**Folding crop-spraying drone with an exchangeable tank**

**Who and why**
- For spraying contractors who drive from field to field and fly all day with a crew of two.
- Wet or steep fields keep tractors out. A slow refill or an awkward load-up costs them hectares.

**What it must do**
- Carry 50 kg (50 litres) of liquid and spray up to 20 L/min, with droplet size adjustable in flight.
- Spray at up to 10 m/s.
- Give short bursts of thrust of at least 1.8 times the full take-off weight.
- Stay up for 6 minutes from take-off with a full tank, on one battery.

**Handling**
- Fold to pass a 1,200 mm opening.
- Fold, unfold, and change tank and battery without tools.
- Filler no higher than 900 mm above the ground.
- At most 65 kg with battery, tank empty.

**Must fit**
- The contractors' battery: 68.4 V, 30 Ah, 13.5 kg, 275 x 175 mm in plan and 309 mm high, with its plug under a nose at the rear and a locking pocket in each side.

**Environment**
- Fertiliser, pesticide, rain and dust, then a hose-down every evening. Electrics to IP67.
- Stubble and uneven ground at landing.

**Business**
- 300 a year. A middle-priced working machine: cost matters, but downtime matters more.
- The maker is a small machine builder with metalworking suppliers and hand assembly.
- Any mould must pay for itself at 300 a year.

**Design reasoning**

**What a full tank asks of the rotors**

1. **Loads.** I allow 55 kg for the empty aircraft, so take-off is 105 kg, or 1,030 N. Hover asks 257 N of each rotor. I size each arm for 560 N, which gives 2.2 times the weight.

2. **Four large rotors.** The battery is fixed, so hover power decides. Four 1,422 mm propellers sweep 6.35 m² and ideally need 8.5 kW. At 1,200 mm they would need 10.0 kW. Eight rotors in stacked pairs could survive a motor failure, but they double the motors and folding blades. This aircraft comes down if one rotor stops, and that hazard stays open. The flight controller must hold it inside a mapped area, no higher than 10 m and no faster than 10 m/s, and cut the other three motors within half a second. It flies furthest with an empty tank. In that time their full thrust, 3 x 560 N / 48 kg = 35 m/s², tilted 50° up at the worst, could carry it 8 m out and 2 m up, and leave it at 21 m/s outward and 8.5 m/s upward. From there it comes down in 2.7 s and another 57 m. That makes 65 m, so 70 m around the area is kept clear of people, crew included. This may cost some spraying along the edges, which the contractors are still to be asked about, and the crew walks up to refill only once the rotors stand. The cut is to be tested before release. Neighbouring discs clear each other by about 170 mm.

3. **Direct-drive motors.** At 45 rpm/V the motor runs at 3,080 rpm unloaded.
   - Hover needs 15.3 N m at 1,760 rpm; the motor gives 18 N m steadily.
   - Full thrust needs 33.5 N m at 2,620 rpm; it gives 36 N m for seconds. At 0.21 N m/A that peak takes 170 A, from a 200 A controller.
   - Two 6003 bearings, 26 mm between centres, carry the shaft.

**Folding four long arms beside one tank**

4. **Leaning fold axes.** With upright pins at one height, the front and rear arms of a side would fold into the same space. I lean the axes back 9.3° in front and 8.7° behind. The folded front arms then drop and the rear arms pass over them. The front pair must fold first. Each motor is rolled 7.5° on its tube, which takes out its sideways lean, and a dowel sets that angle. A lean of about 5.5° along the arm remains.

5. **Hinge.** At 780 mm, 560 N bends the fold by 437 N m. The two bushes' centres are 37 mm apart, so each takes 11.8 kN, or 53 MPa on 14 x 16 mm. The 14 mm pin sees about 360 MPa in bending. That is too much for soft 303 stainless, so it is 420 hardened to 48 HRC.

6. **Latch.** The rotor shaft stands 7.5° off the fold axis, so thrust presses the front arms on their stops but tries to fold the rear ones: 560 N x 0.78 m x sin 7.5° = 57 N m. A rotor that brakes hard can add about 35 N m, so I design for 92 N m. A screwed collar would hold that, but it can be left half tight. A sprung hook shows whether it is home. It takes 92 / 0.0575 = 1.6 kN on a bronze roller, placed so that load draws the hook in. A safety catch fits under the handle only when the hook is home. A set screw is the open stop and takes out the play.

7. **Arm tube.** A 45 x 41 mm carbon tube sees 560 N x 625 mm / 2,780 mm³ = 126 MPa where it leaves its sleeve. The same tube in aluminium would weigh about 0.2 kg more an arm and bend further.

**A frame round the tank and battery**

8. **Tank between the beams.** A tank slung underneath could only come out with the aircraft lifted. So two 80 x 30 x 3 mm channels and two 54 mm square crossbeams make an open rectangle. The tank drops in from above, with the battery behind it. Two sprung plungers lock each. The crossbeams have a screw port in each corner of their section, so the corner bolts screw straight into their ends.

9. **Corners.** The arm twists its corner by about 266 N m. M8 bolts in 9 mm holes would hold that by friction alone. Two 12 mm sleeves, 54 mm apart, take it as about 5 kN each.

10. **Tank.** HDPE resists the chemicals, and rotational moulding needs only a modest mould. Grooves stiffen the 3.5 mm walls.

**From tank to droplets**

11. **Spinning discs.** Pressure nozzles tie droplet size to flow. A 58 mm disc at up to 14,000 rpm sets it by speed. One hangs under each rear motor, in the downwash. Two 12 L/min pumps draw from a common block with a strainer, and each feeds one disc through a flow meter channel and a check valve.

**Blades that fold and hold**

12. **Blades.** At 2,620 rpm a 0.43 kg blade pulls 0.43 x 0.29 x 274² = 9.4 kN. The root eye has 26 x 16 mm of PA6-GF30 left beside its bush, so it carries 23 MPa on average. The peak beside the bush, and fatigue and creep in moist nylon, are to be worked out and spin-tested before flight. The blade is moulded as a core and then a skin, because a 16 mm root in one shot would set with voids. The journals stand on a 7 mm plate of 7075, since forward flight at 10 m/s bends it once a turn.

**Electricity in a machine that is hosed down**

13. **Main current.** Four controllers can draw 680 A for seconds. The socket is rated 700 A for 10 s and feeds two copper bars of 86 mm². These and the payload board lie in a gasketed box at the tail.

14. **Wet places.** The nose and motor housings are not sealed. So the signal board is potted, the bought units must be sealed, and peelable sealant covers the controllers' terminals. It must be renewed after service.

15. **Cables and hoses.** Power leads run through the beams, past the fold pins and inside the arm tubes. Three loose turns in each tube pay out the 60 mm that a fold draws, and a shock cord takes it back. The rear hoses take the same way.

**Making it at 300 a year**
- Milled 6061: sockets, sleeves, levers, motor mounts. The shapes suit a vice and few set-ups, with no tooling to repay.
- Turned: motor bases, bells, shafts, pins, bushes, nozzle parts.
- Sawn and drilled: beams, stalk brackets, leg ties.
- Laser-cut and bent 5052, 2.28 mm throughout: chassis, shelf, deck, hangers, brackets. Clinch nuts give the threads.
- Laser-cut 7.94 mm plate: ribs and keels, thick enough for M4 threads in their edges.
- Injection moulded: blades, nose, covers, clips, cap, safety catches.
- Bent 25 x 2 mm tube: landing hoops. Printed: the potting shell.
- Bought: motor kits, controllers, pumps, radars, camera, avionics, carbon tubes, connectors.

**Assembly and service**
1. Fit leg sockets and plungers to the side beams, then join beams and arm sockets.
2. Add clips, hoops, keels, ribs, tank seats and battery hangers.
3. Fit the rear deck, socket, bars and payload board.
4. Build motors and arms on the bench; pin them in and connect their leads.
5. Fit the avionics and close the rear cover; then fit nose, camera and front radar.
6. Fit pumps to the tank, lower it in and plug it in. Fit balanced propellers, then the battery.

With a mount's cover off, a straight key reaches all five controller terminals. Each atomiser comes out once three screws, its hose and its plug are undone.

**Check against the brief**
- Payload: the thrust sum includes 50 kg. The tank holds an estimated 51.8 litres to the brim against 50, so a first moulding must be filled and measured.
- Thrust: 4 x 560 / 1,030 = 2.2 against 1.8. To be tested on a stand with a part-used battery, as its sag isn't in the sum.
- Flight time: hover draws an estimated 210 A, so 80% of 30 Ah lasts 6.9 minutes. To be flown.
- Flow: the pumps offer 24 L/min. Hose and fittings may take 2.3 of their 3 bar at 20 L/min. The pumps must still give 10 L/min each there, or the hoses need a wider bore. To be tested.
- Droplet size: set by disc speed. To be tested.
- Flight at 10 m/s: to be tested.
- Folded width: about 1,080 mm over the blades against 1,200, but only while they lie along the arms. The rotors turn freely, so a holder for the folded blades must be added; it isn't in the model yet.
- Filler height: met, 890 mm to the cap's top against 900.
- Mass: specified at 48.1 kg, but the pieces add up to an estimated 55 kg. Both are under 65 kg; to be weighed.
- No tools for folding, tank or battery: met for the latches, plungers and connections. To free the tank, the battery comes out first, then one plug and two hoses are undone by hand. The tank still lacks handles, which a lift of over 50 kg needs.
- Contractors' battery: not shown. The hangers stand 266 mm apart, so a 275 mm pack needs sides recessed between corner ribs, as drawn; a real one must be measured before release. It stands on the hangers' ledges, with its plug 2 mm off the socket's floor.
- Stubble and uneven ground: to be tested. Stubble is often cut at 100 to 150 mm, and landing hoops 120 mm shorter would leave the pumps only 52 mm above the ground and the drain cap 53 mm. On these hoops the pumps have 52 + 120 = 172 mm, which is 22 mm more than the tallest of that stubble. The hoops' strength, how far they sink in wet soil, their footing on slopes and uneven ground, and the crew's higher lift of a full tank over the beams are to be tested.
- IP67: to be tested. The battery and its socket, rotor motors, speed controllers, converters, pumps, flow meter, level sensor, lamps and antennas still need a stated rating.
- Fertiliser and pesticide: the PC-ABS covers, the seals and the joints of carbon on aluminium are to be soak-tested.
- Cost, and whether the moulds pay for themselves: not costed. Both need quotes.
- Downtime: tank changes and repairs are to be timed.

**Weak spots still open**
- The arms' first bending mode is estimated at 21 Hz, the rotor speed of the empty aircraft in hover. Each rotor is balanced to G6.3, but the shake at the fold must be measured before release; if it is too much, the tube must be stiffer.
- Blade flutter is estimated to begin at 3,100 rpm in moist nylon, against 2,620 rpm at full thrust. A whirl test must come before flight.
- The nose's hood with its antenna may ring near 66 Hz. Blade passing is 59 Hz in loaded hover and 87 Hz at full thrust, so hard climbs cross it. The hood needs a stiffening rib.

design.py (build123d, millimetres) builds the pieces and their assembly, and ends with product, the parts list, where each made piece names the folder of its shop programs. Its other words: bodies: what moves as one, the first standing still; joins: how the copies of a body hold; joints: a tree, each at 0 in the pose drawn; stops: copies that meet at the end of a range; followers: pushed along until they touch; springs: their two ends; cables: drawn only; order: each copy with the way it comes from, and how far; show: about six seconds of the product at work; limbs: a latch, tab or flap that bends as part of its piece; carries: the load of its use; yearly: how many are made in a year; spec: the ratings, loads, sizes and flows of such a product; drives: what moves each axis; tools: tool points with their payload; balances: it walks, flies, swims or balances. Part 1 of 5:

FILE: design.py
"""JingHong M50: four-rotor folding crop sprayer with a 50 litre drop-in tank. The nose points to -y."""
import math
from functools import cache
from typing import NamedTuple

from build123d import *


X, Y, Z = Vector(1, 0, 0), Vector(0, 1, 0), Vector(0, 0, 1)
SIDES = (-1, 1)
LOW = (Align.CENTER, Align.CENTER, Align.MIN)
PITCH = {3: 0.5, 4: 0.7, 5: 0.8, 6: 1, 8: 1.25, 24: 1.5}
TAP_DRILL = {3: 2.5, 4: 3.3, 5: 4.2, 6: 5, 8: 6.8, 24: 22.5}
CLEAR = {3: 3.4, 4: 4.5, 5: 5.5, 6: 6.6, 8: 9}
CLINCH = {3: 4.2, 4: 5.4, 5: 6.4, 6: 8.7}  # holes for self-clinching stand-offs and nuts
PIN_PRESS = 0.02  # a hole that grips a ground m6 parallel pin is reamed this much under: 0.011 to 0.035 tight over both tolerances


def sin(a):
    return math.sin(math.radians(a))


def cos(a):
    return math.cos(math.radians(a))


def tan(a):
    return math.tan(math.radians(a))


def polar(r, a):
    return r * cos(a), r * sin(a)


def at(place, *point):
    return (place * Pos(*point)).position


def way_out(place, direction):
    """A direction of a place, seen from outside."""
    return at(place, *direction) - place.position


def way_in(place, direction):
    return way_out(place.inverse(), direction)


def facing(point, way):
    """The place at a point whose z axis looks that way: where a screw's head bears."""
    return Location(Plane(Vector(point), z_dir=Vector(way)))


class Bore(NamedTuple):
    """A hole from its mouth along a direction. kind: drill, flat (flat bottom), point (it ends in the drill's point), ream, bore, tap (blind) or thread (tapped through)."""
    mouth: tuple
    along: Vector
    d: float
    depth: float
    kind: str = "drill"
    lead: float = 0  # chamfer at the mouth


def drill(holes):
    for h in holes:
        top = Plane(Vector(h.mouth), z_dir=h.along)
        add(Solid.make_cylinder(h.d / 2, h.depth, top), mode=Mode.SUBTRACT)
        if h.lead:
            add(Solid.make_cone(h.d / 2 + h.lead, h.d / 2, h.lead, top), mode=Mode.SUBTRACT)
        if h.kind == "point":
            add(Solid.make_cone(h.d / 2, 0, 0.3 * h.d, top.offset(h.depth)), mode=Mode.SUBTRACT)
        if h.kind == "tap":
            add(Solid.make_cylinder(TAP_DRILL[h.d] / 2, h.depth + 2 * PITCH[h.d], top), mode=Mode.SUBTRACT)


def both_sides(half):
    """A closed outline from its half at positive x."""
    return [*half, *((-x, y) for x, y in reversed(half) if x)]


def inset(points, d):
    """An anticlockwise outline moved inward by d."""
    out = []
    for a, b, c in zip([points[-1], *points], points, [*points[1:], points[0]]):
        p, q = (Vector(b) - Vector(a)).normalized(), (Vector(c) - Vector(b)).normalized()
        m = Vector(-p.Y - q.Y, p.X + q.X) * (d / (1 + p.dot(q)))
        out.append((b[0] + m.X, b[1] + m.Y))
    return out


def outline(points, plane=Plane.XY, radius=0):
    """A sketch through points (x, y) or (x, y, corner radius)."""
    with BuildSketch(plane) as sketch:
        Polygon(*[p[:2] for p in points], align=None)
        for p in points:
            if r := (p[2] if len(p) > 2 else radius):
                fillet(sketch.vertices().sort_by_distance((*p[:2], 0))[0], r)
    return sketch.sketch


def prism(points, plane, start, end, radius=0, mode=Mode.ADD, taper=0):
    extrude(outline(points, plane.offset(start), radius), end - start, dir=plane.z_dir, taper=taper, mode=mode)


def turned(profile, mode=Mode.ADD):
    """Revolves a profile of (radius, z) about z."""
    revolve(outline(profile, Plane.XZ), Axis.Z, mode=mode)


def block(x, y, z, mode=Mode.ADD, radius=0):
    """A box between the ranges x, y and z, its upright edges rounded."""
    prism([(x[0], y[0]), (x[1], y[0]), (x[1], y[1]), (x[0], y[1])], Plane.XY, *z, radius, mode)


def rod(start, way, d, length, mode=Mode.ADD):
    add(Solid.make_cylinder(d / 2, length, Plane(Vector(start), z_dir=way)), mode=mode)


def window(plane, x, y, width, height, depth):
    """A slot with round ends, cut inward from a face."""
    with BuildSketch(plane) as slot:
        with Locations((x, y)):
            SlotOverall(width, height)
    extrude(slot.sketch, -depth, mode=Mode.SUBTRACT)


# ---------------------------------------------------------------- skeleton
FRAME_Z, SLOPE = 613, 5.5  # high enough for the pumps to clear stubble of 150; the side beams rise toward the tail
LEAN = {-1: 9.3, 1: 8.7}  # the fold axes lean back, so the front arms rise and the rear arms fall
STATION = 328  # crossbeams, either way from the middle of the side beams
FRAME_X = 175  # outer faces of the side beams
PIN_X, PIN_BACK = 208, 22  # fold pin: from the centre line, and inboard of the crossbeam's axis
SWEEP, ARM, TUBE_T = 38, 780, 22  # open arm from the cross axis; pin to rotor; pin to tube axis
FOLD = 90 + SWEEP
ROLL, TUBE_DROP = 7.5, 9  # turns each motor upright on its tube; the tube enters the housing below its middle
CORNERS = [(-1, -1), (1, -1), (-1, 1), (1, 1)]
ARM_NAMES = ["front right", "front left", "rear right", "rear left"]
REAR = CORNERS[2:]
PARKED = [77, -77, 108, -108]  # propellers from their arms; two of each hand, so that their torques cancel
FRAME = Pos(0, 0, FRAME_Z) * Rot(SLOPE, 0, 0)
FLIP = Rot(180, 0, 0)


def cross(sy):
    return FRAME * Pos(0, sy * STATION, 0) * Rot(-SLOPE - LEAN[sy], 0, 0)


def corner(sx, sy):
    """On the fold pin: x outward, y away from the tank."""
    return cross(sy) * Location(Plane((sx * PIN_X, -sy * PIN_BACK, 0), x_dir=sx * X, z_dir=sx * sy * Z))


def arm(sx, sy):
    """On the fold pin: x along the arm, y toward the latch."""
    return corner(sx, sy) * Rot(0, 0, SWEEP)


def upright(sx, sy):
    """Turns a place on the fold pin so that its z points up."""
    return Location() if sx * sy > 0 else FLIP


def motor(sx, sy):
    """In the motor's housing: x along the arm, z up the shaft."""
    return arm(sx, sy) * Pos(ARM, TUBE_T, 0) * upright(sx, sy) * Rot(sx * ROLL, 0, 0) * Pos(0, 0, TUBE_DROP)


def rotor(sx, sy):
    return motor(sx, sy) * Rot(0, 0, PARKED[CORNERS.index((sx, sy))])


# ---------------------------------------------------------------- beams
BEAM_H, BEAM_W, BEAM_WALL, BEAM_END = 80, 30, 3, 360
BEAM_TOP, WEB_IN, FLANGE_X = BEAM_H / 2, FRAME_X - BEAM_WALL, FRAME_X - BEAM_W / 2
CROSS_SIZE, CROSS_WALL, PORT, PORT_BOSS = 54, 2, 19, 7.5
CROSS_FACE = CROSS_SIZE / 2
PORTS = [(a * PORT, b * PORT) for a in SIDES for b in SIDES]
CABLE_WAY, SLOT = 30, 22
END_SLOT = (154, 30)  # middle and length of the slots that lead into the side beams
FRONT_SLOT, TOP_SLOT, HOSE_SLOT = (0, 60), (95, 72), (0, 130)
CHASSIS_SCREWS = [(a * 60, b * PORT) for a in SIDES for b in SIDES]
LEG_SCREW_Y = 23
DECK_SCREW_S, HANGER_S, HANGER_SCREW_Y, POST_S = (300, 351), 199.5, 55, (-206, 96)
# Slotted sleeves round two bolts of each corner take the arm's twist. Their 1 mm wall closes to a bore of 10, which leaves the M8 bolt 1 all round
SHEAR_D, SHEAR_WALL, SHEAR_L = 12, 1, 14
SHEAR_IN = (SHEAR_L - BEAM_WALL) / 2  # how far they enter the crossbeam and the socket
RIB_T, DECK_RIB_X, KEEL_X, RIB_THREAD = 7.94, 49, 34, 16.5  # two ribs on the rear crossbeam carry the deck, and two keels under the front one the nose
DECK_RIB_SCREWS, KEEL_SCREWS = ([(a * x, b * PORT) for a in SIDES for b in SIDES] for x in (DECK_RIB_X, KEEL_X))
SEAT_SCREW_S = -100
PLUNGER_S, PLUNGER_Z, PLUNGER_D = (-110, HANGER_S), -16, 12  # they lock the tank and the battery in
CLIP_AT, CLIP_SCREWS = {-1: 250, 1: 195}, (50, 72)  # along the folded front and rear arm; across it


def clip_place(sx, sy):
    return corner(sx, sy) * Location(Plane((TUBE_T, -CLIP_AT[sy], 0), x_dir=X, z_dir=sx * Y))


def side_beam_holes(sx):
    def web(point, d, kind="drill"):
        p = (FRAME.inverse() * point).position
        return Bore((sx * FRAME_X, p.Y, p.Z), -sx * X, d, BEAM_WALL, kind)

    def flange(s, side, d, kind="drill"):
        return Bore((sx * FLANGE_X, s, side * BEAM_TOP), -side * Z, d, BEAM_WALL, kind)

    legs = [sy * STATION + k * LEG_SCREW_Y for sy in SIDES for k in SIDES]
    return [*(web(cross(sy) * Pos(0, y, z), SHEAR_D if sx * y * z > 0 else CLEAR[8]) for sy in SIDES for y, z in PORTS),
            *(web(cross(sy), CABLE_WAY, "flat") for sy in SIDES), *(web(FRAME * Pos(0, s, PLUNGER_Z), PLUNGER_D + 0.2) for s in PLUNGER_S),
            *(web(clip_place(sx, sy) * Pos(0, y, 0), CLINCH[5]) for sy in SIDES for y in CLIP_SCREWS),
            *(flange(s, -1, CLINCH[6]) for s in legs),
            *(flange(s, 1, CLINCH[5]) for s in (*DECK_SCREW_S, *POST_S, SEAT_SCREW_S, HANGER_S - HANGER_SCREW_Y, HANGER_S + HANGER_SCREW_Y))]


def side_beam_section(sx):
    lip, inner = FRAME_X - BEAM_W, BEAM_TOP - BEAM_WALL
    return [(sx * x, z) for x, z in [(lip, -BEAM_TOP), (FRAME_X, -BEAM_TOP), (FRAME_X, BEAM_TOP), (lip, BEAM_TOP), (lip, inner), (WEB_IN, inner), (WEB_IN, -inner), (lip, -inner)]]


def side_beam(sx):
    with BuildPart() as beam:
        prism(side_beam_section(sx), Plane.XZ, -BEAM_END, BEAM_END)
        drill(side_beam_holes(sx))
    return beam.part


def make_left_side_beam():
    return side_beam(1)


def make_right_side_beam():
    return side_beam(-1)


def crossbeam_section():
    """Square hollow profile with a screw port in each corner."""
    with BuildSketch() as section:
        RectangleRounded(CROSS_SIZE, CROSS_SIZE, CROSS_FACE - PORT)
        with BuildSketch(mode=Mode.SUBTRACT):
            wall, boss = CROSS_FACE - CROSS_WALL, PORT - PORT_BOSS
            Rectangle(2 * wall, 2 * boss)
            Rectangle(2 * boss, 2 * wall)
        fillet([v for v in section.vertices() if abs(abs(v.X) - boss) + abs(abs(v.Y) - boss) < 0.01], PORT_BOSS)
        fillet([v for v in section.vertices() if abs(max(abs(v.X), abs(v.Y)) - wall) < 0.01], 1)
        with Locations(*PORTS):
            Circle(TAP_DRILL[8] / 2, mode=Mode.SUBTRACT)
    return section.sketch


def crossbeam_slots(sy):
    """Cable slots: the face's outward direction, middle along the beam, length."""
    ends = [(-sy * Y, s * END_SLOT[0], END_SLOT[1]) for s in SIDES]
    return ends + ([(-Y, *FRONT_SLOT)] if sy < 0 else [(-Z, *HOSE_SLOT), *((Z, s * TOP_SLOT[0], TOP_SLOT[1]) for s in SIDES)])


def crossbeam_holes(sy):
    ports = [Bore((s * WEB_IN, y, z), -s * X, 8, 25, "thread") for s in SIDES for y, z in PORTS]
    ports += [Bore((s * WEB_IN, y, z), -s * X, SHEAR_D, SHEAR_IN + 0.5, "point") for s in SIDES for y, z in PORTS if s * y * z > 0]
    if sy > 0:
        return ports + [Bore((x, CROSS_FACE, z), -Y, 4, RIB_THREAD, "thread") for x, z in DECK_RIB_SCREWS]
    return ports + [*(Bore((x, -CROSS_FACE, z), Y, 5, RIB_THREAD, "thread") for x, z in CHASSIS_SCREWS), *(Bore((x, y, -CROSS_FACE), Z, 4, RIB_THREAD, "thread") for x, y in KEEL_SCREWS)]


def crossbeam(sy):
    with BuildPart() as beam:
        extrude(Plane.YZ * crossbeam_section(), WEB_IN, both=True)
        for way, x, length in crossbeam_slots(sy):
            window(Plane(way * CROSS_FACE, x_dir=X, z_dir=way), x, 0, length, SLOT, CROSS_WALL + 1)
        drill(crossbeam_holes(sy))
    return beam.part


def make_front_crossbeam():
    return crossbeam(-1)


def make_rear_crossbeam():
    return crossbeam(1)


# ---------------------------------------------------------------- arm fold
TUBE_D, TUBE_BORE = 45, 41
SOCKET_BACK, STOP_X = FRAME_X - PIN_X, -14
STOP_GAP, STOP_Y = 0.5, 46  # the open arm butts on a set screw, which takes the play out of the latch
FORK_GAP, FORK_OUT, FORK_THIN, FORK_STEP = 27.7, 38.5, 33, 26  # half heights; where the ears thin
FORK = [(SOCKET_BACK, -10, 0), (-8, -18), (14, -15), (62, 30), (60, 42), (24, 72), (-12, 78), (SOCKET_BACK, 56, 0)]
PIN_D, CATCH, CATCH_D = 14, (36, 57.5), 8  # the catch lies outboard of the lever's pivot, so that load draws the hook in
CATCH_XY = (CATCH[0] * cos(SWEEP) - CATCH[1] * sin(SWEEP), CATCH[0] * sin(SWEEP) + CATCH[1] * cos(SWEEP))
BOLT_SINK, HOOK_ROOM, ROLLER_D = 8.5, 53, 13
STOP_THREAD = Bore((SOCKET_BACK, STOP_Y, 0), X, 8, STOP_X - SOCKET_BACK, "thread")
SOCKET_HOLES = [Bore((0, 0, FORK_OUT), -Z, PIN_D, 2 * FORK_OUT, "ream", 0.5), Bore((*CATCH_XY, FORK_OUT), -Z, CATCH_D - PIN_PRESS, 2 * FORK_OUT, "ream", 0.5),
                Bore((STOP_X, PIN_BACK, 0), -X, CABLE_WAY, STOP_X - SOCKET_BACK, "flat", 2),
                *(Bore((STOP_X, PIN_BACK + y, z), -X, 14, BOLT_SINK, "flat") for y, z in PORTS),
                *(Bore((STOP_X, PIN_BACK + y, z), -X, CLEAR[8], STOP_X - SOCKET_BACK) for y, z in PORTS)]
SLEEVE_SEATS = [Bore((SOCKET_BACK, PIN_BACK + y, z), X, SHEAR_D, SHEAR_IN + 0.3, "flat", 0.4) for y, z in PORTS if y * z > 0]


def make_arm_socket():
    with BuildPart() as socket:
        prism(FORK, Plane.XY, -FORK_OUT, FORK_OUT, radius=8)
        prism([(STOP_X, -30), (80, -30), (80, 90), (-40, 90), (-40, HOOK_ROOM), (STOP_X, HOOK_ROOM)], Plane.XY, -FORK_GAP, FORK_GAP, mode=Mode.SUBTRACT)
        for s in SIDES:
            block((FORK_STEP, 80), (-30, 90), sorted((s * FORK_THIN, s * FORK_OUT)), Mode.SUBTRACT)
        drill([*SOCKET_HOLES, *SLEEVE_SEATS, STOP_THREAD])
    return socket.part


TONGUE_H, TONGUE_END, TONGUE_SIDE, KNUCKLE = 26.5, 66, 49, 13
BARREL_D, SLEEVE_END, TUBE_SEAT = 52, 155, 48
PIVOT, PIVOT_R, LEVER_PIN_D = (125, 56), 8.5, 5
RIB_HALF, RIB_TOP, RIB_STEP, RIB_BLEND = 10, PIVOT[1] + PIVOT_R, 50.5, 10
SPRING_X, SPRING_D, SPRING_WIRE, SPRING_SEAT, SPRING_TOP, SPRING_FREE = 146, 12, 1.6, 49, RIB_TOP + 1.5, 21
TUBE_BOLT_X, TUBE_BOLT_SEAT, CABLE_T = 138, 25, 26
BUSH_D, BUSH_L, BUSH_FLANGE = 17, 16, (22, 1)


def on_stop_face(t):
    return (STOP_X + STOP_GAP + t * sin(SWEEP)) / cos(SWEEP), t


TONGUE = [(*on_stop_face(-KNUCKLE), -STOP_X - STOP_GAP), (30, -KNUCKLE), (TONGUE_END, TUBE_T - 27), (TONGUE_END, TONGUE_SIDE), on_stop_face(TONGUE_SIDE)]
SLEEVE_HOLES = [Bore((SLEEVE_END, TUBE_T, 0), -X, TUBE_D + 0.1, SLEEVE_END - TUBE_SEAT, "bore", 0.8),
                Bore((-KNUCKLE - 2, CABLE_T, 0), X, CABLE_WAY, TUBE_SEAT + KNUCKLE + 2, "flat"),
                Bore((0, 0, TONGUE_H), -Z, BUSH_D, 2 * TONGUE_H, "ream", 0.5), Bore((*PIVOT, RIB_HALF + 1), -Z, LEVER_PIN_D - PIN_PRESS, 2 * RIB_HALF + 2, "ream"),
                Bore((TUBE_BOLT_X, TUBE_T, TONGUE_H), -Z, CLEAR[5], 2 * TONGUE_H),
                *(Bore((TUBE_BOLT_X, TUBE_T, s * TONGUE_H), -s * Z, 12, TONGUE_H - TUBE_BOLT_SEAT, "flat") for s in SIDES),
                Bore((SPRING_X, RIB_STEP, 0), -Y, SPRING_D + 1, RIB_STEP - SPRING_SEAT, "flat")]


def make_arm_sleeve():
    with BuildPart() as sleeve:
        with BuildSketch(Plane.YZ.offset(TONGUE_END)) as barrel:
            with Locations((TUBE_T, 0)):
                Circle(BARREL_D / 2)
                Rectangle(RIB_TOP - TUBE_T, 2 * RIB_HALF, align=(Align.MIN, Align.CENTER))
            fillet([v for v in barrel.vertices() if abs(v.Y) > 1 and v.X < RIB_STEP], RIB_BLEND)
        extrude(amount=SLEEVE_END - TONGUE_END)
        nose = PIVOT[0] + PIVOT_R - 0.3
        keep = [(0, -20), (SLEEVE_END + 1, -20), (SLEEVE_END + 1, RIB_STEP), (nose, RIB_STEP), (nose, RIB_TOP, PIVOT_R), (0, RIB_TOP)]
        prism(keep, Plane.XY, -30, 30, mode=Mode.INTERSECT)
        prism(TONGUE, Plane.XY, -TONGUE_H, TONGUE_H)
        drill(SLEEVE_HOLES)
    return sleeve.part


LEVER_TRAVEL, LEVER_END, LEVER_H, LEVER_TIP_H, LEVER_BLEND = 9.5, 255, 26, 21, 6.5
HOOK_X, HOOK_TIP, RAMP, RAMP_L = CATCH[0] - ROLLER_D / 2, CATCH[1] - 4, 55, 26  # the ramp reaches past the roller's path, so the opening arm lifts the hook
RAMP_END = (HOOK_X - 2 - RAMP_L * cos(RAMP), HOOK_TIP + RAMP_L * sin(RAMP))
TUBE_TOP = TUBE_T + TUBE_D / 2
HANDLE_T = PIVOT[1] + (TUBE_TOP - PIVOT[1] + (LEVER_END - PIVOT[0]) * sin(LEVER_TRAVEL)) / cos(LEVER_TRAVEL)  # meets the tube when pressed
LUG, LEVER_BACK = PIVOT[1] - 6, RIB_TOP + 6.5
SAFETY_EYE, SAFETY_W, SAFETY_PIN_D, SAFETY_STOP, WAVE = 5, 14, 4, 6.3, 0.5  # half the handle's end; its slot's width, pin and end; a wave washer as fitted
SAFETY = (LEVER_END - SAFETY_EYE, HANDLE_T + SAFETY_EYE)
LEVER = [(HOOK_X, HOOK_TIP), (HOOK_X, RIB_TOP, LEVER_BLEND), (PIVOT[0] - 12, RIB_TOP, LEVER_BLEND), (PIVOT[0] - 5, LUG, 4), (PIVOT[0] + 5, LUG, 4),
         (PIVOT[0] + 12, RIB_TOP, LEVER_BLEND), (165, RIB_TOP), (LEVER_END - 15, HANDLE_T), (LEVER_END, HANDLE_T), (LEVER_END, SAFETY[1] + SAFETY_EYE, 3), (LEVER_END - 15, SAFETY[1] + SAFETY_EYE),
         (205, LEVER_BACK, 60), (42, LEVER_BACK, 40), (RAMP_END[0] + 2.5, RAMP_END[1] + 2, 1.5), RAMP_END, (HOOK_X - 2, HOOK_TIP)]
LEVER_FACE = [(0, LEVER_H), (80, LEVER_H), (LEVER_END, LEVER_TIP_H, 6)]
LEVER_SLOT = (PIVOT[0] - 18, PIVOT[0] + 18)
LEVER_HOLES = [Bore((*PIVOT, LEVER_H), -Z, LEVER_PIN_D + 0.2, 2 * LEVER_H), Bore((SPRING_X, RIB_TOP, 0), Y, SPRING_D + 1, SPRING_TOP - RIB_TOP, "flat"),
               *(Bore((*SAFETY, s * (LEVER_TIP_H + 0.5)), -s * Z, d, LEVER_TIP_H - SAFETY_W / 2 + 1, kind)  # one ear grips the safety pin, the other guides it
                 for s, d, kind in ((-1, SAFETY_PIN_D + 0.1, "drill"), (1, SAFETY_PIN_D - PIN_PRESS, "ream")))]


def make_latch_lever():
    """Rocker latch: its hook holds the catch roller until the handle is pressed to the tube."""
    with BuildPart() as lever:
        prism(LEVER, Plane.XY, -LEVER_H, LEVER_H)
        prism([*LEVER_FACE, *((x, -z, *r) for x, z, *r in reversed(LEVER_FACE))], Plane.XZ, -80, -40, mode=Mode.INTERSECT)
        block(LEVER_SLOT, (LUG - 1, RIB_TOP), (-RIB_HALF - 0.4, RIB_HALF + 0.4), Mode.SUBTRACT)
        prism([(x, s * SAFETY_W / 2) for x, s in ((SAFETY[0] - SAFETY_STOP, 1), (SAFETY[0] - SAFETY_STOP, -1), (LEVER_END + 5, -1), (LEVER_END + 5, 1))], Plane.XZ, -80, -40, 1.6, Mode.SUBTRACT)
        drill(LEVER_HOLES)
    return lever.part


CATCH_ROLLER = (CATCH_D + 0.1, ROLLER_D, 2 * FORK_GAP - 0.6)


def make_catch_roller():
    """The hook rolls off it under load."""
    return ring(*CATCH_ROLLER)


SAFETY_FOOT, SAFETY_LEG = TUBE_TOP + 0.8 - SAFETY[1], (4, 9)
SAFETY_SWING = 270 + math.degrees(math.asin((SAFETY_STOP - SAFETY_LEG[0]) / math.hypot(SAFETY_STOP, SAFETY_EYE)) - math.atan2(SAFETY_EYE, SAFETY_STOP))  # until it lies on the handle


def make_safety_catch():
    """Props the handle off the tube, with its foot past centre. It goes under only when the hook is home."""
    inner, outer = -SAFETY_STOP, SAFETY_LEG[0] - SAFETY_STOP
    with BuildPart() as catch:
        prism([(-4, 0), (inner, -SAFETY_EYE + 0.5), (inner, SAFETY_FOOT + 0.4, 1.5), (outer, SAFETY_FOOT, 1.5), (outer, 0)], Plane.XY, 0, SAFETY_LEG[1] / 2, taper=0.5)
        Cone(SAFETY_EYE - 0.4, SAFETY_EYE - 0.5, (SAFETY_W - WAVE) / 2, align=LOW)
        mirror(about=Plane.XY)
        drill([Bore((0, 0, -SAFETY_W / 2), Z, SAFETY_PIN_D + 0.2, SAFETY_W)])
    return catch.part


def make_latch_spring():
    with BuildPart() as spring:
        Cylinder(SPRING_D / 2, SPRING_TOP - SPRING_SEAT, align=LOW)
        Cylinder(SPRING_D / 2 - SPRING_WIRE, SPRING_TOP - SPRING_SEAT, align=LOW, mode=Mode.SUBTRACT)
    return spring.part


PIN_SHANK, PIN_HEAD, PIN_FLATS, PIN_END, PIN_WASHER = PIN_D - 0.02, (22, 3), 19, -2 * FORK_OUT, (8.4, 24, 2)
PIN_THREAD = Bore((0, 0, PIN_END), Z, 8, 12, "tap")
FOLD_PIN = [(0, PIN_HEAD[1]), (PIN_HEAD[0] / 2 - 0.5, PIN_HEAD[1]), (PIN_HEAD[0] / 2, PIN_HEAD[1] - 0.5), (PIN_HEAD[0] / 2, 0), (PIN_SHANK / 2, 0), (PIN_SHANK / 2, PIN_END + 0.6),
            (PIN_SHANK / 2 - 0.6, PIN_END), (0, PIN_END)]


def make_fold_pin():
    """Hardened and ground: it carries the arm's whole 450 N m."""
    with BuildPart() as pin:
        turned(FOLD_PIN)
        Box(PIN_FLATS, 30, 200, mode=Mode.INTERSECT)
        drill([PIN_THREAD])
    return pin.part


BUSH_SEAT, BUSH_BORE = BUSH_D / 2 + 0.02, PIN_D + 0.06  # the bore closes by the press
FOLD_BUSH = [(BUSH_BORE / 2, -BUSH_L), (BUSH_SEAT - 0.4, -BUSH_L), (BUSH_SEAT, -BUSH_L + 1), (BUSH_SEAT, 0), (BUSH_FLANGE[0] / 2, 0), (BUSH_FLANGE[0] / 2, BUSH_FLANGE[1]),
             (BUSH_BORE / 2 + 0.5, BUSH_FLANGE[1]), (BUSH_BORE / 2, -0.5)]


def make_fold_bush():
    with BuildPart() as bush:
        turned(FOLD_BUSH)
    return bush.part


COLLAR = (-102, -64)  # the motor mount's clamp, from the rotor axis
DOWEL_X, DOWEL_D = sum(COLLAR) / 2, 4


def make_arm_tube():
    """Roll-wrapped carbon tube. One of its two dowel holes sets the motor's roll."""
    with BuildPart() as tube:
        rod((TUBE_SEAT, 0, 0), X, TUBE_D, ARM + COLLAR[1] - TUBE_SEAT)
        drill([Bore((TUBE_SEAT, 0, 0), X, TUBE_BORE, ARM), Bore((TUBE_BOLT_X, 0, TUBE_D), -Z, CLEAR[5], 2 * TUBE_D),
               *(Bore((ARM + DOWEL_X, 0, 0), Vector(0, -sin(ROLL), s * cos(ROLL)), DOWEL_D + 0.1, TUBE_D) for s in SIDES)])
    return tube.part


CLIP_BORE, CLIP_WALL, CLIP_MOUTH, CLIP_W, CLIP_FOOT, CLIP_RIM, CLIP_WEB = 23, 8, 69, 36, (14, 82, 10), 2.4, 3
CLIP_BACK, CLIP_ROOT, CLIP_SPREAD = SOCKET_BACK - TUBE_T, 168, 2.8  # where a jaw leaves the neck; how far the tube bends it
CLIP_HOLES = [Bore((CLIP_BACK + CLIP_FOOT[2] + 1, y, 0), -X, CLEAR[5], CLIP_FOOT[2] + 2) for y in CLIP_SCREWS]


def clip_body():
    """Springy jaws round the folded tube, on a neck and a foot; all three are cored from both sides."""
    inner, middle, lean = CLIP_BACK + CLIP_FOOT[2], CLIP_BORE + CLIP_WALL / 2, CLIP_W / 2 * tan(1)
    neck = [(inner, CLIP_FOOT[0]), (-39, -5), (-CLIP_BORE - CLIP_WALL + 1, -5), (-CLIP_BORE - CLIP_WALL + 1, 5), (-34, 5), (-40, 40), (inner, 40)]
    pocket = [(inner, 37.5), (inner, 17), (-43, 15.5), (-37.2, -2.6), (-CLIP_BORE - CLIP_WALL, -2.6), (-CLIP_BORE - CLIP_WALL, 2.6), (-36, 2.6), (-42, 37.5)]
    ribs = [CLIP_FOOT[0] + CLIP_RIM / 2, *(y + s * (CLEAR[5] + CLIP_RIM) / 2 for y in CLIP_SCREWS for s in SIDES), CLIP_FOOT[1] - CLIP_RIM / 2]
    with BuildPart() as clip:
        with BuildSketch(Plane.XZ.rotated((0, 0, CLIP_MOUTH))):
            with Locations((middle, 0)):
                Trapezoid(CLIP_WALL, CLIP_W / 2, 89, align=(Align.CENTER, Align.MIN))
        revolve(axis=Axis.Z, revolution_arc=360 - 2 * CLIP_MOUTH)
        with Locations(*(polar(middle, s * CLIP_MOUTH) for s in SIDES)):
            Cone(CLIP_WALL / 2 + 0.3, CLIP_WALL / 2 + 0.3 - lean, CLIP_W / 2, align=LOW)
        extrude(outline([(CLIP_BACK, CLIP_FOOT[0]), *neck, (inner, CLIP_FOOT[1]), (CLIP_BACK, CLIP_FOOT[1])]), CLIP_W / 2, dir=Z, taper=1)
        with BuildSketch(Plane.XY.offset(CLIP_WEB / 2)):
            SlotArc(Edge.make_circle(middle, start_angle=CLIP_MOUTH, end_angle=360 - CLIP_MOUTH), CLIP_WALL - 2 * CLIP_RIM)
            Polygon(*pocket, align=None)
            for start, end in zip(ribs, ribs[1:]):
                with Locations((CLIP_BACK + CLIP_FOOT[2] / 2, (start + end) / 2)):
                    RectangleRounded(CLIP_FOOT[2] - 2 * CLIP_RIM - 1, end - start - CLIP_RIM, 1)
        extrude(amount=CLIP_W / 2, taper=-0.6, mode=Mode.SUBTRACT)
        mirror(about=Plane.XY)
    return clip.part


def make_arm_clip():
    with BuildPart() as clip:
        add(clip_body())
        drill(CLIP_HOLES)
    return clip.part


# ---------------------------------------------------------------- motor mount
HOUSING = [(y, x) for x, y in reversed(both_sides([(30, -76), (50, -28), (50, 38), (28, 66)]))]  # in plan; cut off at the clamp
DECK_Z, DECK_RIM, DECK_UNDER, SPLIT = 20, 17, 15, 0.5
COLLAR_W, COLLAR_TOP, COLLAR_BOTTOM, COLLAR_BEVEL = 36, 35, -37, 11
CLAMP_SCREWS = [(DOWEL_X + a * 10, b * 29) for a in SIDES for b in SIDES]
CLAMP_SPLIT = SPLIT - TUBE_DROP
CLAMP_SEAT, NOTCH_W, NOTCH_Y = CLAMP_SPLIT - 14.5, 7, 30  # the notches drain the deck beside the clamp
COVER_WALL, COVER_FLOOR, COVER_DRAFT, COVER_SCREW = 2, -42, 1.5, (-25, 5)
SKIRT_IN = COVER_WALL + 0.6
ESC_SCREWS = [(x, s * 38) for x in (-21, 29) for s in SIDES]
MOTOR_PCD, NUT_ROOM, BEARING = 29, 30, (17, 35, 10)  # bearing 6003
MOTOR_SCREWS = [polar(MOTOR_PCD, a) for a in (45, 135, 225, 315)]
PHASES, PHASE_HOLE, POWER_LEAD = [polar(MOTOR_PCD, a) for a in (-23, 0, 23)], 8.5, 7
PHASE_WINDOW = (27.7, 35.6, 13)  # the motor's leads pass the deck with their lugs on: from the shaft, length, width
BEARING_FOOT = DECK_Z + 2
DECK_POCKET = [(y, x, r) for x, y, r in [(24, COLLAR[1], 4), (27, -52, 4), (40, -37, 4), (33, -28, 4), (33, -14, 4), (40.5, -4, 4), (44, 4, 4), (44, 16, 4), (33, 23, 4), (33, 36, 4), (37, 44, 4), (25, 60, 4)]]
MOUNT_HOLES = [Bore((0, 0, BEARING_FOOT), -Z, NUT_ROOM, BEARING_FOOT - DECK_UNDER, "flat"),
               *(Bore((*p, DECK_Z), -Z, CLEAR[6], DECK_Z - DECK_UNDER) for p in MOTOR_SCREWS),
               Bore((DOWEL_X, 0, COLLAR_TOP), -Z, DOWEL_D, COLLAR_TOP + TUBE_DROP - TUBE_D / 2 + 0.5, "ream", 0.4),
               *(Bore((*p, CLAMP_SPLIT), Z, 5, 13, "tap") for p in CLAMP_SCREWS), *(Bore((*p, SPLIT), Z, 4, 10, "tap") for p in ESC_SCREWS),
               *(Bore((COVER_SCREW[0], s * (50 - SKIRT_IN), COVER_SCREW[1]), -s * Y, 3, 7, "tap") for s in SIDES)]


def collar_section(split, top):
    bevel = math.copysign(COLLAR_BEVEL, top)
    return both_sides([(COLLAR_W, split), (COLLAR_W, top - bevel), (COLLAR_W - COLLAR_BEVEL, top)])


def make_motor_mount():
    """Deck for the motor, with a spigot that nips the bearings' outer rings, a skirt inside the cover and the upper half of the tube clamp."""
    with BuildPart() as mount:
        prism(HOUSING, Plane.XY, DECK_RIM, DECK_Z, radius=6)
        prism(inset(HOUSING, SKIRT_IN), Plane.XY, SPLIT, DECK_RIM, radius=4)
        split(bisect_by=Plane.YZ.offset(COLLAR[1]))
        prism([*DECK_POCKET, *((x, -y, r) for x, y, r in reversed(DECK_POCKET))], Plane.XY, SPLIT, DECK_UNDER, mode=Mode.SUBTRACT)
        for s in SIDES:
            block((COLLAR[1], COLLAR[1] + NOTCH_W), sorted((s * NOTCH_Y, s * 50)), (SPLIT, DECK_Z), Mode.SUBTRACT, 3.4)
        prism(collar_section(CLAMP_SPLIT, COLLAR_TOP), Plane.YZ, *COLLAR)
        rod((COLLAR[0], 0, -TUBE_DROP), X, TUBE_D, COLLAR[1] - COLLAR[0], Mode.SUBTRACT)
        rod((0, 0, DECK_Z), Z, BEARING[1] - 0.1, BEARING_FOOT - DECK_Z)
        window(Plane((0, 0, DECK_Z), x_dir=Y, z_dir=Z), 0, -PHASE_WINDOW[0], *PHASE_WINDOW[1:], DECK_Z - DECK_UNDER)
        drill(MOUNT_HOLES)
    return mount.part


CAP_HOLES = [*(Bore((*p, COLLAR_BOTTOM), Z, 9.5, CLAMP_SEAT - COLLAR_BOTTOM, "flat") for p in CLAMP_SCREWS), *(Bore((*p, COLLAR_BOTTOM), Z, CLEAR[5], -COLLAR_BOTTOM - TUBE_DROP) for p in CLAMP_SCREWS)]


def make_clamp_cap():
    with BuildPart() as cap:
        prism(collar_section(-SPLIT - TUBE_DROP, COLLAR_BOTTOM), Plane.YZ, *COLLAR)
        rod((COLLAR[0], 0, -TUBE_DROP), X, TUBE_D, COLLAR[1] - COLLAR[0], Mode.SUBTRACT)
        drill(CAP_HOLES)
    return cap.part


ESC_X, ESC_W, ESC_BOTTOM, SINK_X, SINK_W, SINK_BOTTOM, ESC_EAR = (-37, 48), 31, -38, (-35, 38), 28, -50, 4
HOSE_PORTS = [(-48, s * 20) for s in SIDES]
COVER_TOP = DECK_RIM - 0.2
COVER_SIDE = 50 - (COVER_TOP - COVER_SCREW[1] - 2) * tan(COVER_DRAFT)  # under the screws' heads
SCOOP = [(COVER_FLOOR - 1, (-26, 36), 42), (-31, (-17, 27), 45)]  # leads the downwash in to the fins: level, ends and floor
COVER_HOLES = [Bore((COVER_SCREW[0], s * 51, COVER_SCREW[1]), -s * Y, CLEAR[3], 5) for s in SIDES]


def cover_body(wall):
    """The cover's outside, or with a wall its room. It is open at the top and toward the clamp."""
    with BuildPart() as body:
        prism(inset(HOUSING, wall), Plane.XY, COVER_TOP, COVER_FLOOR + wall, radius=6 - wall, taper=COVER_DRAFT)
        fillet(body.edges().group_by(Axis.Z)[0], 3 - wall)
        for s in SIDES:
            loft([outline([(x0 - wall, s * (y - wall)), (x1 + wall, s * (y - wall)), (x1 + wall, s * 60), (x0 - wall, s * 60)], Plane.XY.offset(z + wall)) for z, (x0, x1), y in SCOOP], ruled=True, mode=Mode.SUBTRACT)
        split(bisect_by=Plane((COLLAR[1] + 0.3 - wall, 0, COVER_TOP), z_dir=(cos(1), 0, sin(1))))
    return body.part


def cover_openings():
    with BuildPart() as openings:
        block((SINK_X[0] - 1, SINK_X[1] + 1), (-SINK_W - 1, SINK_W + 1), (COVER_FLOOR - 1, COVER_FLOOR + COVER_WALL + 1), radius=4)
        for p in HOSE_PORTS:
            rod((*p, COVER_FLOOR - 1), Z, 14, COVER_WALL + 2)
    return openings.part


def cover_shell():
    with BuildPart() as cover:
        add(cover_body(0))
        add([cover_body(COVER_WALL), cover_openings()], mode=Mode.SUBTRACT)
    return cover.part


def make_mount_cover():
    with BuildPart() as cover:
        add(cover_shell())
        drill(COVER_HOLES)
    return cover.part


BRACKET_SCREW_X, FINS, FIN_PITCH, FIN_GAP = 30, 5, 4.4, 2.8
# With the cover off a straight key reaches all five lug screws, so the motor, the controller and the arm's leads part from each other
LUG_W, LUG_T, LUG_L = 10, 1.1, 16  # DIN 46234 5-10: across, thick, from its hole to its barrel's mouth
SEALANT = 0.6  # the housing is open to rain and spray, so each terminal is coated once its screw is tight; the coat is peeled off and renewed in service
PHASE_FACE, PHASE_BAY, PHASE_Z, PHASE_PITCH, PHASE_FLOOR = 25, 21, -21, 13.5, -30  # the motor's leads hang into a bay at the outer end, with a barrier between each two
POWER_FIN, POWER_X, POWER_Z = (-51, 5, -24), -44, (-18, -5.5)  # the supply's lugs lie one above the other on one face of a fin toward the tube: its end, half width and foot; minus, plus
SMALL_PLUG, SIGNAL_Z, NOZZLE_WELL = (8, 6, 11, 16), -30, (15, 6)  # keyed sockets: thread, its length, the plug across and long
STALK_LEAD = (6.5, 3)  # the disc motor's lead passes beside the rod's bolt: how far out, across
PHASE_LUGS = [Location(Plane((PHASE_FACE, k * PHASE_PITCH, PHASE_Z), x_dir=Z, z_dir=X)) for k in (-1, 0, 1)]
SIGNAL_SOCKET, NOZZLE_SOCKET = facing((ESC_X[0], 0, SIGNAL_Z), -X), facing((STALK_LEAD[0], 0, SINK_BOTTOM + NOZZLE_WELL[1]), -Z)
ESC_THREADS = [*(Bore((s * BRACKET_SCREW_X, 0, SINK_BOTTOM), Z, 5, 11, "thread") for s in SIDES), *(Bore(tuple(p.position), -X, 5, 10, "thread") for p in PHASE_LUGS),
               *(Bore((POWER_X, -POWER_FIN[1], z), Y, 5, 2 * POWER_FIN[1], "thread") for z in POWER_Z)]


def power_lugs(sx, sy):
    """On that face of the fin along which the arm's leads come."""
    return [Location(Plane((POWER_X, -sx * sy * POWER_FIN[1], z), x_dir=-X, z_dir=-sx * sy * Y)) for z in POWER_Z]


def make_speed_controller():
    """Potted 200 A controller with five brass terminals and two sockets; its finned base stands out below the cover."""
    with BuildPart() as esc:
        block(ESC_X, (-ESC_W, ESC_W), (ESC_BOTTOM, SPLIT), radius=6)
        block(SINK_X, (-SINK_W, SINK_W), (SINK_BOTTOM, ESC_BOTTOM), radius=3)
        for y in (s * (7 + k * FIN_PITCH) for s in SIDES for k in range(FINS)):
            block(SINK_X, (y - FIN_GAP / 2, y + FIN_GAP / 2), (SINK_BOTTOM, ESC_BOTTOM - 1), Mode.SUBTRACT)
        for x, y in ESC_SCREWS:
            block((x - 5, x + 5), sorted((y * 0.7, y * 1.12)), (SPLIT - ESC_EAR, SPLIT), radius=2)
        block((PHASE_FACE, ESC_X[1]), (-PHASE_BAY, PHASE_BAY), (PHASE_FLOOR, SPLIT), Mode.SUBTRACT)
        for y in (s * PHASE_PITCH / 2 for s in SIDES):
            block((PHASE_FACE, PHASE_FACE + 10), (y - 0.8, y + 0.8), (PHASE_FLOOR, PHASE_Z + LUG_L))
        block((POWER_FIN[0], ESC_X[0]), (-POWER_FIN[1], POWER_FIN[1]), (POWER_FIN[2], SPLIT))
        block((POWER_FIN[0], ESC_X[0]), (-POWER_FIN[1] - 4, POWER_FIN[1] + 4), (sum(POWER_Z) / 2 - 0.6, sum(POWER_Z) / 2 + 0.6))
        rod(NOZZLE_SOCKET.position, -Z, *NOZZLE_WELL, Mode.SUBTRACT)
        rod(NOZZLE_SOCKET.position, -Z, *SMALL_PLUG[:2])
        rod(SIGNAL_SOCKET.position, -X, *SMALL_PLUG[:2])
        drill([*ESC_THREADS, *(Bore((*p, SPLIT), -Z, CLEAR[4], ESC_EAR) for p in ESC_SCREWS)])
    return esc.part


def make_cable_lug():
    with BuildPart() as lug:
        Cylinder(LUG_W / 2, LUG_T, align=LOW)
        block((0, LUG_L / 2 + 2), (-POWER_LEAD / 2 + 1, POWER_LEAD / 2 - 1), (0, LUG_T))
        rod((LUG_L / 2, 0, POWER_LEAD / 2 + 0.2), X, POWER_LEAD, LUG_L / 2)
        drill([Bore((0, 0, 0), Z, 5.3, LUG_T), Bore((LUG_L, 0, POWER_LEAD / 2 + 0.2), -X, 4.5, LUG_L / 2 - 1)])
    return lug.part


def make_terminal_seal():
    """The cured sealant over a lug and its screw's head, from the controller's face on to the heat-shrink of the barrel."""
    across, high, _ = BUTTON_HEAD[5]
    with BuildPart() as coat:
        turned([(0, 0), (LUG_W / 2 + SEALANT, 0), (LUG_W / 2 + SEALANT, LUG_T + high / 2), (across / 4, LUG_T + high + SEALANT), (0, LUG_T + high + SEALANT)])
        block((0, LUG_L / 2), (-POWER_LEAD / 2 + 1 - SEALANT, POWER_LEAD / 2 - 1 + SEALANT), (0, LUG_T + SEALANT))
        rod((LUG_L / 2 - SEALANT, 0, POWER_LEAD / 2 + 0.2), X, POWER_LEAD + 2 * SEALANT, 2 * SEALANT)
        split(bisect_by=Plane.XY)
        add([make_cable_lug(), Pos(0, 0, LUG_T) * screw(*SCREWS["Controller terminal screw"])], mode=Mode.SUBTRACT)
        rod((0, 0, 0), Z, LUG_W - 1, LUG_T, Mode.SUBTRACT)
    return coat.part


def make_fin_seal():
    """Shuts a supply terminal's thread on the fin's other face."""
    with BuildPart() as coat:
        turned([(0, 0), (LUG_W / 2 - 1, 0), (LUG_W / 2 - 1 - SEALANT, SEALANT), (0, SEALANT)])
    return coat.part


def small_plug(length):
    """Screws on to a keyed socket, and seals on its face."""
    d, deep, across, _ = SMALL_PLUG
    with BuildPart() as plug:
        turned([(d / 2, 0), (across / 2, 0), (across / 2, length - 2), (across / 2 - 1.5, length), (0, length), (0, deep + 0.5), (d / 2, deep + 0.5)])
    return plug.part


# ---------------------------------------------------------------- motor
BASE_D, BASE_TOP, HUB_D, SPACER_L, LIP = 72, 29, 44, 16, 2.5
BEARING_Z = (BEARING_FOOT, BEARING_FOOT + BEARING[2] + SPACER_L)
BEARING_TOP = BEARING_Z[1] + BEARING[2]
HUB_TOP = BEARING_TOP + LIP
BEARING_SEAT, PRELOAD = BEARING[1] - 0.03, 0.02  # a P7 seat, for bearings of C3 play, still grips at 80 C; the inner spacer is the shorter
STATOR_SCREWS = [polar(MOTOR_PCD, a) for a in (90, 180, 270)]
MOTOR_BASE = [(BEARING[1] / 2 + 0.5, DECK_Z), (BASE_D / 2 - 0.5, DECK_Z), (BASE_D / 2, DECK_Z + 0.5), (BASE_D / 2, BASE_TOP), (HUB_D / 2 - 0.02, BASE_TOP), (HUB_D / 2 - 0.02, HUB_TOP - 1), (HUB_D / 2 - 1, HUB_TOP),
              (NUT_ROOM / 2, HUB_TOP), (NUT_ROOM / 2, BEARING_TOP), (BEARING_SEAT / 2, BEARING_TOP), (BEARING_SEAT / 2, DECK_Z + 0.5)]
BASE_HOLES = [Bore((*p, BASE_TOP), -Z, d, BASE_TOP - DECK_Z, kind) for places, d, kind in ((MOTOR_SCREWS, 6, "thread"), (STATOR_SCREWS, 4, "thread"), (PHASES, PHASE_HOLE, "drill")) for p in places]


def make_motor_base():
    with BuildPart() as base:
        turned(MOTOR_BASE)
        drill(BASE_HOLES)
    return base.part


STATOR_D, STACK, STATOR_FLANGE, TEETH, POLES = 104, (28, 60), 3, 24, 28
LEAD_OUT = (22.3, 35.5, 16.5, 46)  # the three leads are potted in here: from the shaft, to, half width, top


def make_stator():
    """Wound and potted 24-slot stator on its carrier."""
    with BuildPart() as stator:
        turned([(HUB_D / 2, BASE_TOP), (37, BASE_TOP), (37, STACK[1]), (34.5, STACK[1]), (34.5, BASE_TOP + STATOR_FLANGE), (HUB_D / 2, BASE_TOP + STATOR_FLANGE)])
        with BuildSketch(Plane.XY.offset(STACK[0])):
            Circle(STATOR_D / 2)
            Circle(BASE_D / 2 + 0.5, mode=Mode.SUBTRACT)
            with PolarLocations(STATOR_D / 2, TEETH, 180 / TEETH):
                Rectangle(6, 2.5, mode=Mode.SUBTRACT)
        extrude(amount=STACK[1] - STACK[0])
        turned([(38.5, STACK[0] - 3.5), (48, STACK[0] - 3.5), (48, STACK[1] + 3.5), (38.5, STACK[1] + 3.5)])
        block((LEAD_OUT[0], LEAD_OUT[1]), (-LEAD_OUT[2], LEAD_OUT[2]), (BASE_TOP + STATOR_FLANGE, LEAD_OUT[3]), radius=4)
        drill([Bore((*p, BASE_TOP), Z, d, STATOR_FLANGE) for places, d in ((STATOR_SCREWS, CLEAR[4]), (PHASES, PHASE_HOLE), (MOTOR_SCREWS, CLEAR[6])) for p in places])
    return stator.part


def make_phase_bush():
    """Lines a phase wire's way through the motor base and the stator's carrier."""
    with BuildPart() as bush:
        top = BASE_TOP + STATOR_FLANGE - DECK_Z
        bore, r = POWER_LEAD / 2 + 0.1, PHASE_HOLE / 2
        turned([(bore, -1), (r + 0.7, -1), (r + 0.7, 0), (r, 0), (r, top), (bore, top)])
    return bush.part


BELL_D, BELL_BORE, BELL_BOTTOM, BELL_TOP, BELL_WEB, BELL_BOSS, RING_TOP = 118, 114, 27, 69, 2.5, 61.5, STACK[1]
VENTS, VENT_W, VENT_R, VENT_FLOOR = 16, 14, 47, 63
HUB_SCREWS = [(a * 20, b * 12) for a in SIDES for b in SIDES]
SHAFT_D, SHAFT_HEAD, SHAFT_END, NUT_THREAD, NUT_PITCH = BEARING[0], (26, 3), 1.5, 16, 1.5
BELL = [(SHAFT_D / 2 + 0.01, BEARING_TOP), (11.3, BEARING_TOP), (11.3, BELL_BOSS), (30, BELL_BOSS), (30, BELL_TOP - BELL_WEB), (BELL_BORE / 2 - 2, BELL_TOP - BELL_WEB), (BELL_BORE / 2 - 2, RING_TOP),
        (BELL_BORE / 2, RING_TOP), (BELL_BORE / 2, BELL_BOTTOM + 0.5), (BELL_BORE / 2 + 0.5, BELL_BOTTOM), (BELL_D / 2, BELL_BOTTOM), (BELL_D / 2, BELL_TOP - 1), (BELL_D / 2 - 1, BELL_TOP),
        (SHAFT_D / 2 + 0.5, BELL_TOP), (SHAFT_D / 2 + 0.01, BELL_TOP - 0.5)]
# Each rotor is balanced to grade G6.3, 63 g mm at 1,760 rpm, because the arms' first mode, about 21 Hz, lies at the empty aircraft's hover.
# There 63 g mm are 1.1 N, and 12 N m at the fold with a gain of 15. What the bell with its magnets and the propeller may each keep, in g mm:
UNBALANCE = {"bell": 10, "propeller": 35}
BLADE_MATCH = 100  # g mm by which the static moments of a pair of blades may differ, before the trim washers
TRIM_HOLES, TRIM_SCREWS = [polar(25, a) for a in range(0, 360, 60)], 2  # each set screw trims 15 g mm, and the hub shuts them in; their holes differ from bell to bell

BELL_HOLES = [Bore((*p, BELL_TOP), -Z, 5, BELL_TOP - BELL_BOSS, "thread") for p in HUB_SCREWS + TRIM_HOLES]


def make_rotor_bell():
    with BuildPart() as bell:
        turned(BELL)
        with BuildSketch(Plane.XY.offset(VENT_FLOOR)):
            with PolarLocations(VENT_R + 10, VENTS):
                RectangleRounded(20, VENT_W, 4)
        extrude(amount=BELL_TOP - VENT_FLOOR, mode=Mode.SUBTRACT)
        drill(BELL_HOLES)
    return bell.part


def make_magnet_ring():
    """Steel yoke with 28 magnets, 0.6 clear of the stator."""
    with BuildPart() as ring:
        with BuildSketch(Plane.XY.offset(STACK[0])):
            Circle(BELL_BORE / 2 - 0.03)
            Circle(STATOR_D / 2 + 0.6, mode=Mode.SUBTRACT)
            with PolarLocations(STATOR_D / 2, POLES):
                Rectangle(5.5, 1.5, mode=Mode.SUBTRACT)
        extrude(amount=RING_TOP - STACK[0])
    return ring.part


SHAFT_TOP = BELL_TOP + SHAFT_HEAD[1]
SHAFT_FLATS = 22
MOTOR_SHAFT = [(0, SHAFT_TOP), (SHAFT_HEAD[0] / 2 - 0.5, SHAFT_TOP), (SHAFT_HEAD[0] / 2, SHAFT_TOP - 0.5), (SHAFT_HEAD[0] / 2, BELL_TOP), (SHAFT_D / 2, BELL_TOP), (SHAFT_D / 2, BEARING_FOOT + 3),
               (NUT_THREAD / 2, BEARING_FOOT + 2.5), (NUT_THREAD / 2, SHAFT_END + 0.8), (NUT_THREAD / 2 - 0.8, SHAFT_END), (0, SHAFT_END)]


def make_motor_shaft():
    """Its head and nut clamp the bell and both inner rings, and carry the lift."""
    with BuildPart() as shaft:
        turned(MOTOR_SHAFT)
        Box(SHAFT_FLATS, 30, 200, mode=Mode.INTERSECT)
    return shaft.part


INNER_SPACER, OUTER_SPACER = (SHAFT_D + 0.2, 22), (31, BEARING[1] - 0.2)


def ring(bore, outside, height):
    with BuildPart() as part:
        Cylinder(outside / 2, height, align=LOW)
        Cylinder(bore / 2, height, align=LOW, mode=Mode.SUBTRACT)
    return part.part


def make_inner_spacer():
    return ring(*INNER_SPACER, SPACER_L - PRELOAD)


def make_outer_spacer():
    return ring(*OUTER_SPACER, SPACER_L)


# ---------------------------------------------------------------- propeller, 56 x 20 inch
BLADE_BOLT, BLADE_FOLD, ROOT_R, ROOT_H, WASHER = 57, 135, 23, 16, 1
HUB_W, HUB_END, HUB_WAIST, HUB_PLATE, HUB_FILLET = 56, 19, 26, BELL_TOP + 7, 1.5
JOURNAL_D, ROOT_BUSH, BUSH_H, THRUST_D, ROOT_WASHER = 18, 20, 15, 32, HUB_FILLET  # the lower washer lies round the fillet
PAD_D, PAD_TOP = 31, HUB_PLATE + 1.8  # pads lift the folding blades over the screws' heads
BLADE_Z = PAD_TOP + ROOT_WASHER + ROOT_H / 2
BLADE_WAVE = 0.9  # the wave spring as fitted: it has room for a root that is moulded thick and swells in the wet
STRAP_Z, STRAP_H, STRAP_SEAT = BLADE_Z + ROOT_H / 2 + WASHER + BLADE_WAVE, 6, 1.5
JOURNAL_TOP = STRAP_Z + STRAP_SEAT  # the bolt clamps the strap on it; a wave washer sets the blade's friction
JOURNAL_R = JOURNAL_D / 2 - 0.025
STOP_R, STOP_TOP = 4, BLADE_Z + 2
STOP_AT = BLADE_BOLT - (ROOT_R + STOP_R) / sin(BLADE_FOLD)
TRIM_WASHER = (8.4, 16, 0.5)  # 33 g mm each, under the lighter blade's bolt
PROP_HUB_HOLES = [Bore((0, 0, HUB_PLATE), -Z, SHAFT_HEAD[0] + 0.04, HUB_PLATE - BELL_TOP, "bore"), *(Bore((*p, HUB_PLATE), -Z, CLEAR[5], HUB_PLATE - BELL_TOP) for p in HUB_SCREWS),
                  *(Bore((s * BLADE_BOLT, 0, JOURNAL_TOP), -Z, 8, 18, "tap") for s in SIDES)]
STRAP_HOLES = [Bore((s * BLADE_BOLT, 0, 0), Z, d, depth, kind) for s in SIDES for d, depth, kind in ((8.2, STRAP_H, "drill"), (JOURNAL_D, STRAP_SEAT, "flat"))]


def make_propeller_hub():
    """Lower blade clamp: a journal on a pad for each root, and a post that ends the blade's fold."""
    quarter = [(BLADE_BOLT + HUB_END, HUB_END - 2, HUB_END), (HUB_WAIST, HUB_W / 2, 40)]
    half = [*((x, -y, r) for x, y, r in quarter[::-1]), *quarter]
    with BuildPart() as hub:
        prism([*half, *((-x, -y, r) for x, y, r in half)], Plane.XY, BELL_TOP, HUB_PLATE)
        for s in SIDES:
            rod((s * BLADE_BOLT, 0, HUB_PLATE), Z, PAD_D, PAD_TOP - HUB_PLATE)
            rod((s * BLADE_BOLT, 0, PAD_TOP), Z, 2 * JOURNAL_R, JOURNAL_TOP - PAD_TOP)
            rod((s * STOP_AT, 0, HUB_PLATE), Z, 2 * STOP_R, STOP_TOP - HUB_PLATE)
        roots = ((PAD_D / 2, HUB_PLATE), (JOURNAL_R, PAD_TOP), (STOP_R, HUB_PLATE))
        fillet([e for e in hub.edges().filter_by(GeomType.CIRCLE) if any(math.dist((e.radius, e.center().Z), root) < 0.01 for root in roots)], HUB_FILLET)
        drill(PROP_HUB_HOLES)
    return hub.part


def make_blade_strap():
    """Seats on both journals, and takes half of the blades' pull."""
    with BuildPart() as strap:
        with BuildSketch():
            SlotCenterToCenter(2 * BLADE_BOLT, THRUST_D)
        extrude(amount=STRAP_H)
        drill(STRAP_HOLES)
    return strap.part


# The blade is solid, and thickest near its nose: in moist nylon it stays clear of flutter to 3,100 rpm
# from the bolt, leading edge, chord, thickness, edge thickness, pitch angle
BLADE = [(30, ROOT_R, 2 * ROOT_R, ROOT_H, ROOT_H, 0), (65, 22, 52, 14, 6, 7), (110, 23, 70, 12.5, 1.8, 13.5), (170, 30, 99, 11.5, 1.2, 15), (240, 33, 112, 10.5, 1, 13.5), (320, 32, 101, 9, 1, 12),
         (400, 29, 86, 7.5, 1, 10.5), (480, 25, 71, 6, 1, 9), (560, 20, 56, 4.4, 1, 8), (620, 15, 44, 3.2, 1, 7.5), (654, 4, 26, 2, 1, 7)]
FOIL = [(0, 0), (0.05, 0.62), (0.15, 0.95), (0.3, 1), (0.5, 0.72), (0.75, 0.3), (1, 0)]  # along the chord, share of the thickness
CAMBER, CONING = 0.05, 0.7  # share of the chord; degrees
# It is moulded in two shots of one nylon, a core and then its skin, so that the thick root sets without voids
# for each section as far as the core goes: skin ahead of it, skin behind it, its thickness, its thickness behind
CORE = [(4, 4, 5.5, 5.5), (4, 6, 5, 3), (4, 17, 4.5, 2), (6, 32, 4, 2), (7, 43, 3.5, 2), (7, 44, 3, 2), (8, 43, 2.5, 2), (10, 41, 2, 2)]
CORE_CREST, PIP_D, PIP_SECTIONS = 0.3, 3, (2, 4, 6)  # pips on both faces hold the core in the middle of the second mould
CORE_R = ROOT_R - CORE[0][0]
CORE_GATE = ((-CORE_R - 0.15, -CORE_R + 1), (-1.5, 1.5), (-2, 2))  # the stub that its gate leaves


def blade_point(row, hand, f, height=0):
    """The point at the share f of a section's chord, at a height over its camber line."""
    x, lead, chord, thick, edge, pitch = row
    arch = CAMBER * chord * (1 - edge / thick)
    return Vector(x, hand * (lead - f * chord), (x - BLADE[0][0]) * tan(CONING) + (lead * 0.3 - f * chord) * tan(pitch) + 4 * arch * f * (1 - f) + height)


def blade_line(row, hand, side):
    """Points from the leading edge back along the upper (1) or lower (-1) face, or the camber line (0)."""
    *_, thick, edge, _ = row
    return [blade_point(row, hand, f, side * (edge + (thick - edge) * t) / 2) for f, t in FOIL]


def foil_curve(points):
    return Edge.make_spline(points, parameters=[f for f, _ in FOIL])


def blade_eye(radius, height):
    with BuildSketch() as eye:
        Circle(radius)
        Rectangle(BLADE[0][0], 2 * radius, align=(Align.MIN, Align.CENTER))
        Circle(ROOT_BUSH / 2, mode=Mode.SUBTRACT)
    extrude(eye.sketch, height / 2, both=True)


@cache
def blade_body(hand):
    """The whole blade, core and skin."""
    sections = []
    for row in BLADE:
        upper, lower = blade_line(row, hand, 1), blade_line(row, hand, -1)
        sections.append(Face(Wire([foil_curve(upper), Edge.make_line(upper[-1], lower[-1]), foil_curve(lower), Edge.make_line(lower[0], upper[0])])))
    with BuildPart() as part:
        loft(sections, ruled=True)
        blade_eye(ROOT_R, ROOT_H)
    return part.part


@cache
def blade_shot(hand, mode):
    """What the core shares with the blade's body, or leaves of it."""
    sections = []
    for row, (ahead, behind, thick, tail) in zip(BLADE, CORE):
        line = [(ahead / row[2], thick), (CORE_CREST, thick), (1 - behind / row[2], tail)]
        sections.append(Face(Wire.make_polygon([blade_point(row, hand, f, s * t / 2) for s in SIDES for f, t in line[::s]])))
    with BuildPart() as core:
        loft(sections, ruled=True)
        blade_eye(CORE_R, CORE[0][2])
        for k in PIP_SECTIONS:
            rod(blade_point(BLADE[k], hand, 0.2, -ROOT_H) + PIP_D * X, Z, PIP_D, 2 * ROOT_H)
        if mode == Mode.SUBTRACT:
            block(*CORE_GATE)
    with BuildPart() as shot:
        add(blade_body(hand))
        add(core.part, mode=mode)
    return shot.part


def make_blade_ccw():
    return blade_shot(1, Mode.SUBTRACT)


def make_blade_cw():
    return blade_shot(-1, Mode.SUBTRACT)


def make_blade_core_ccw():
    return blade_shot(1, Mode.INTERSECT)


def make_blade_core_cw():
    return blade_shot(-1, Mode.INTERSECT)
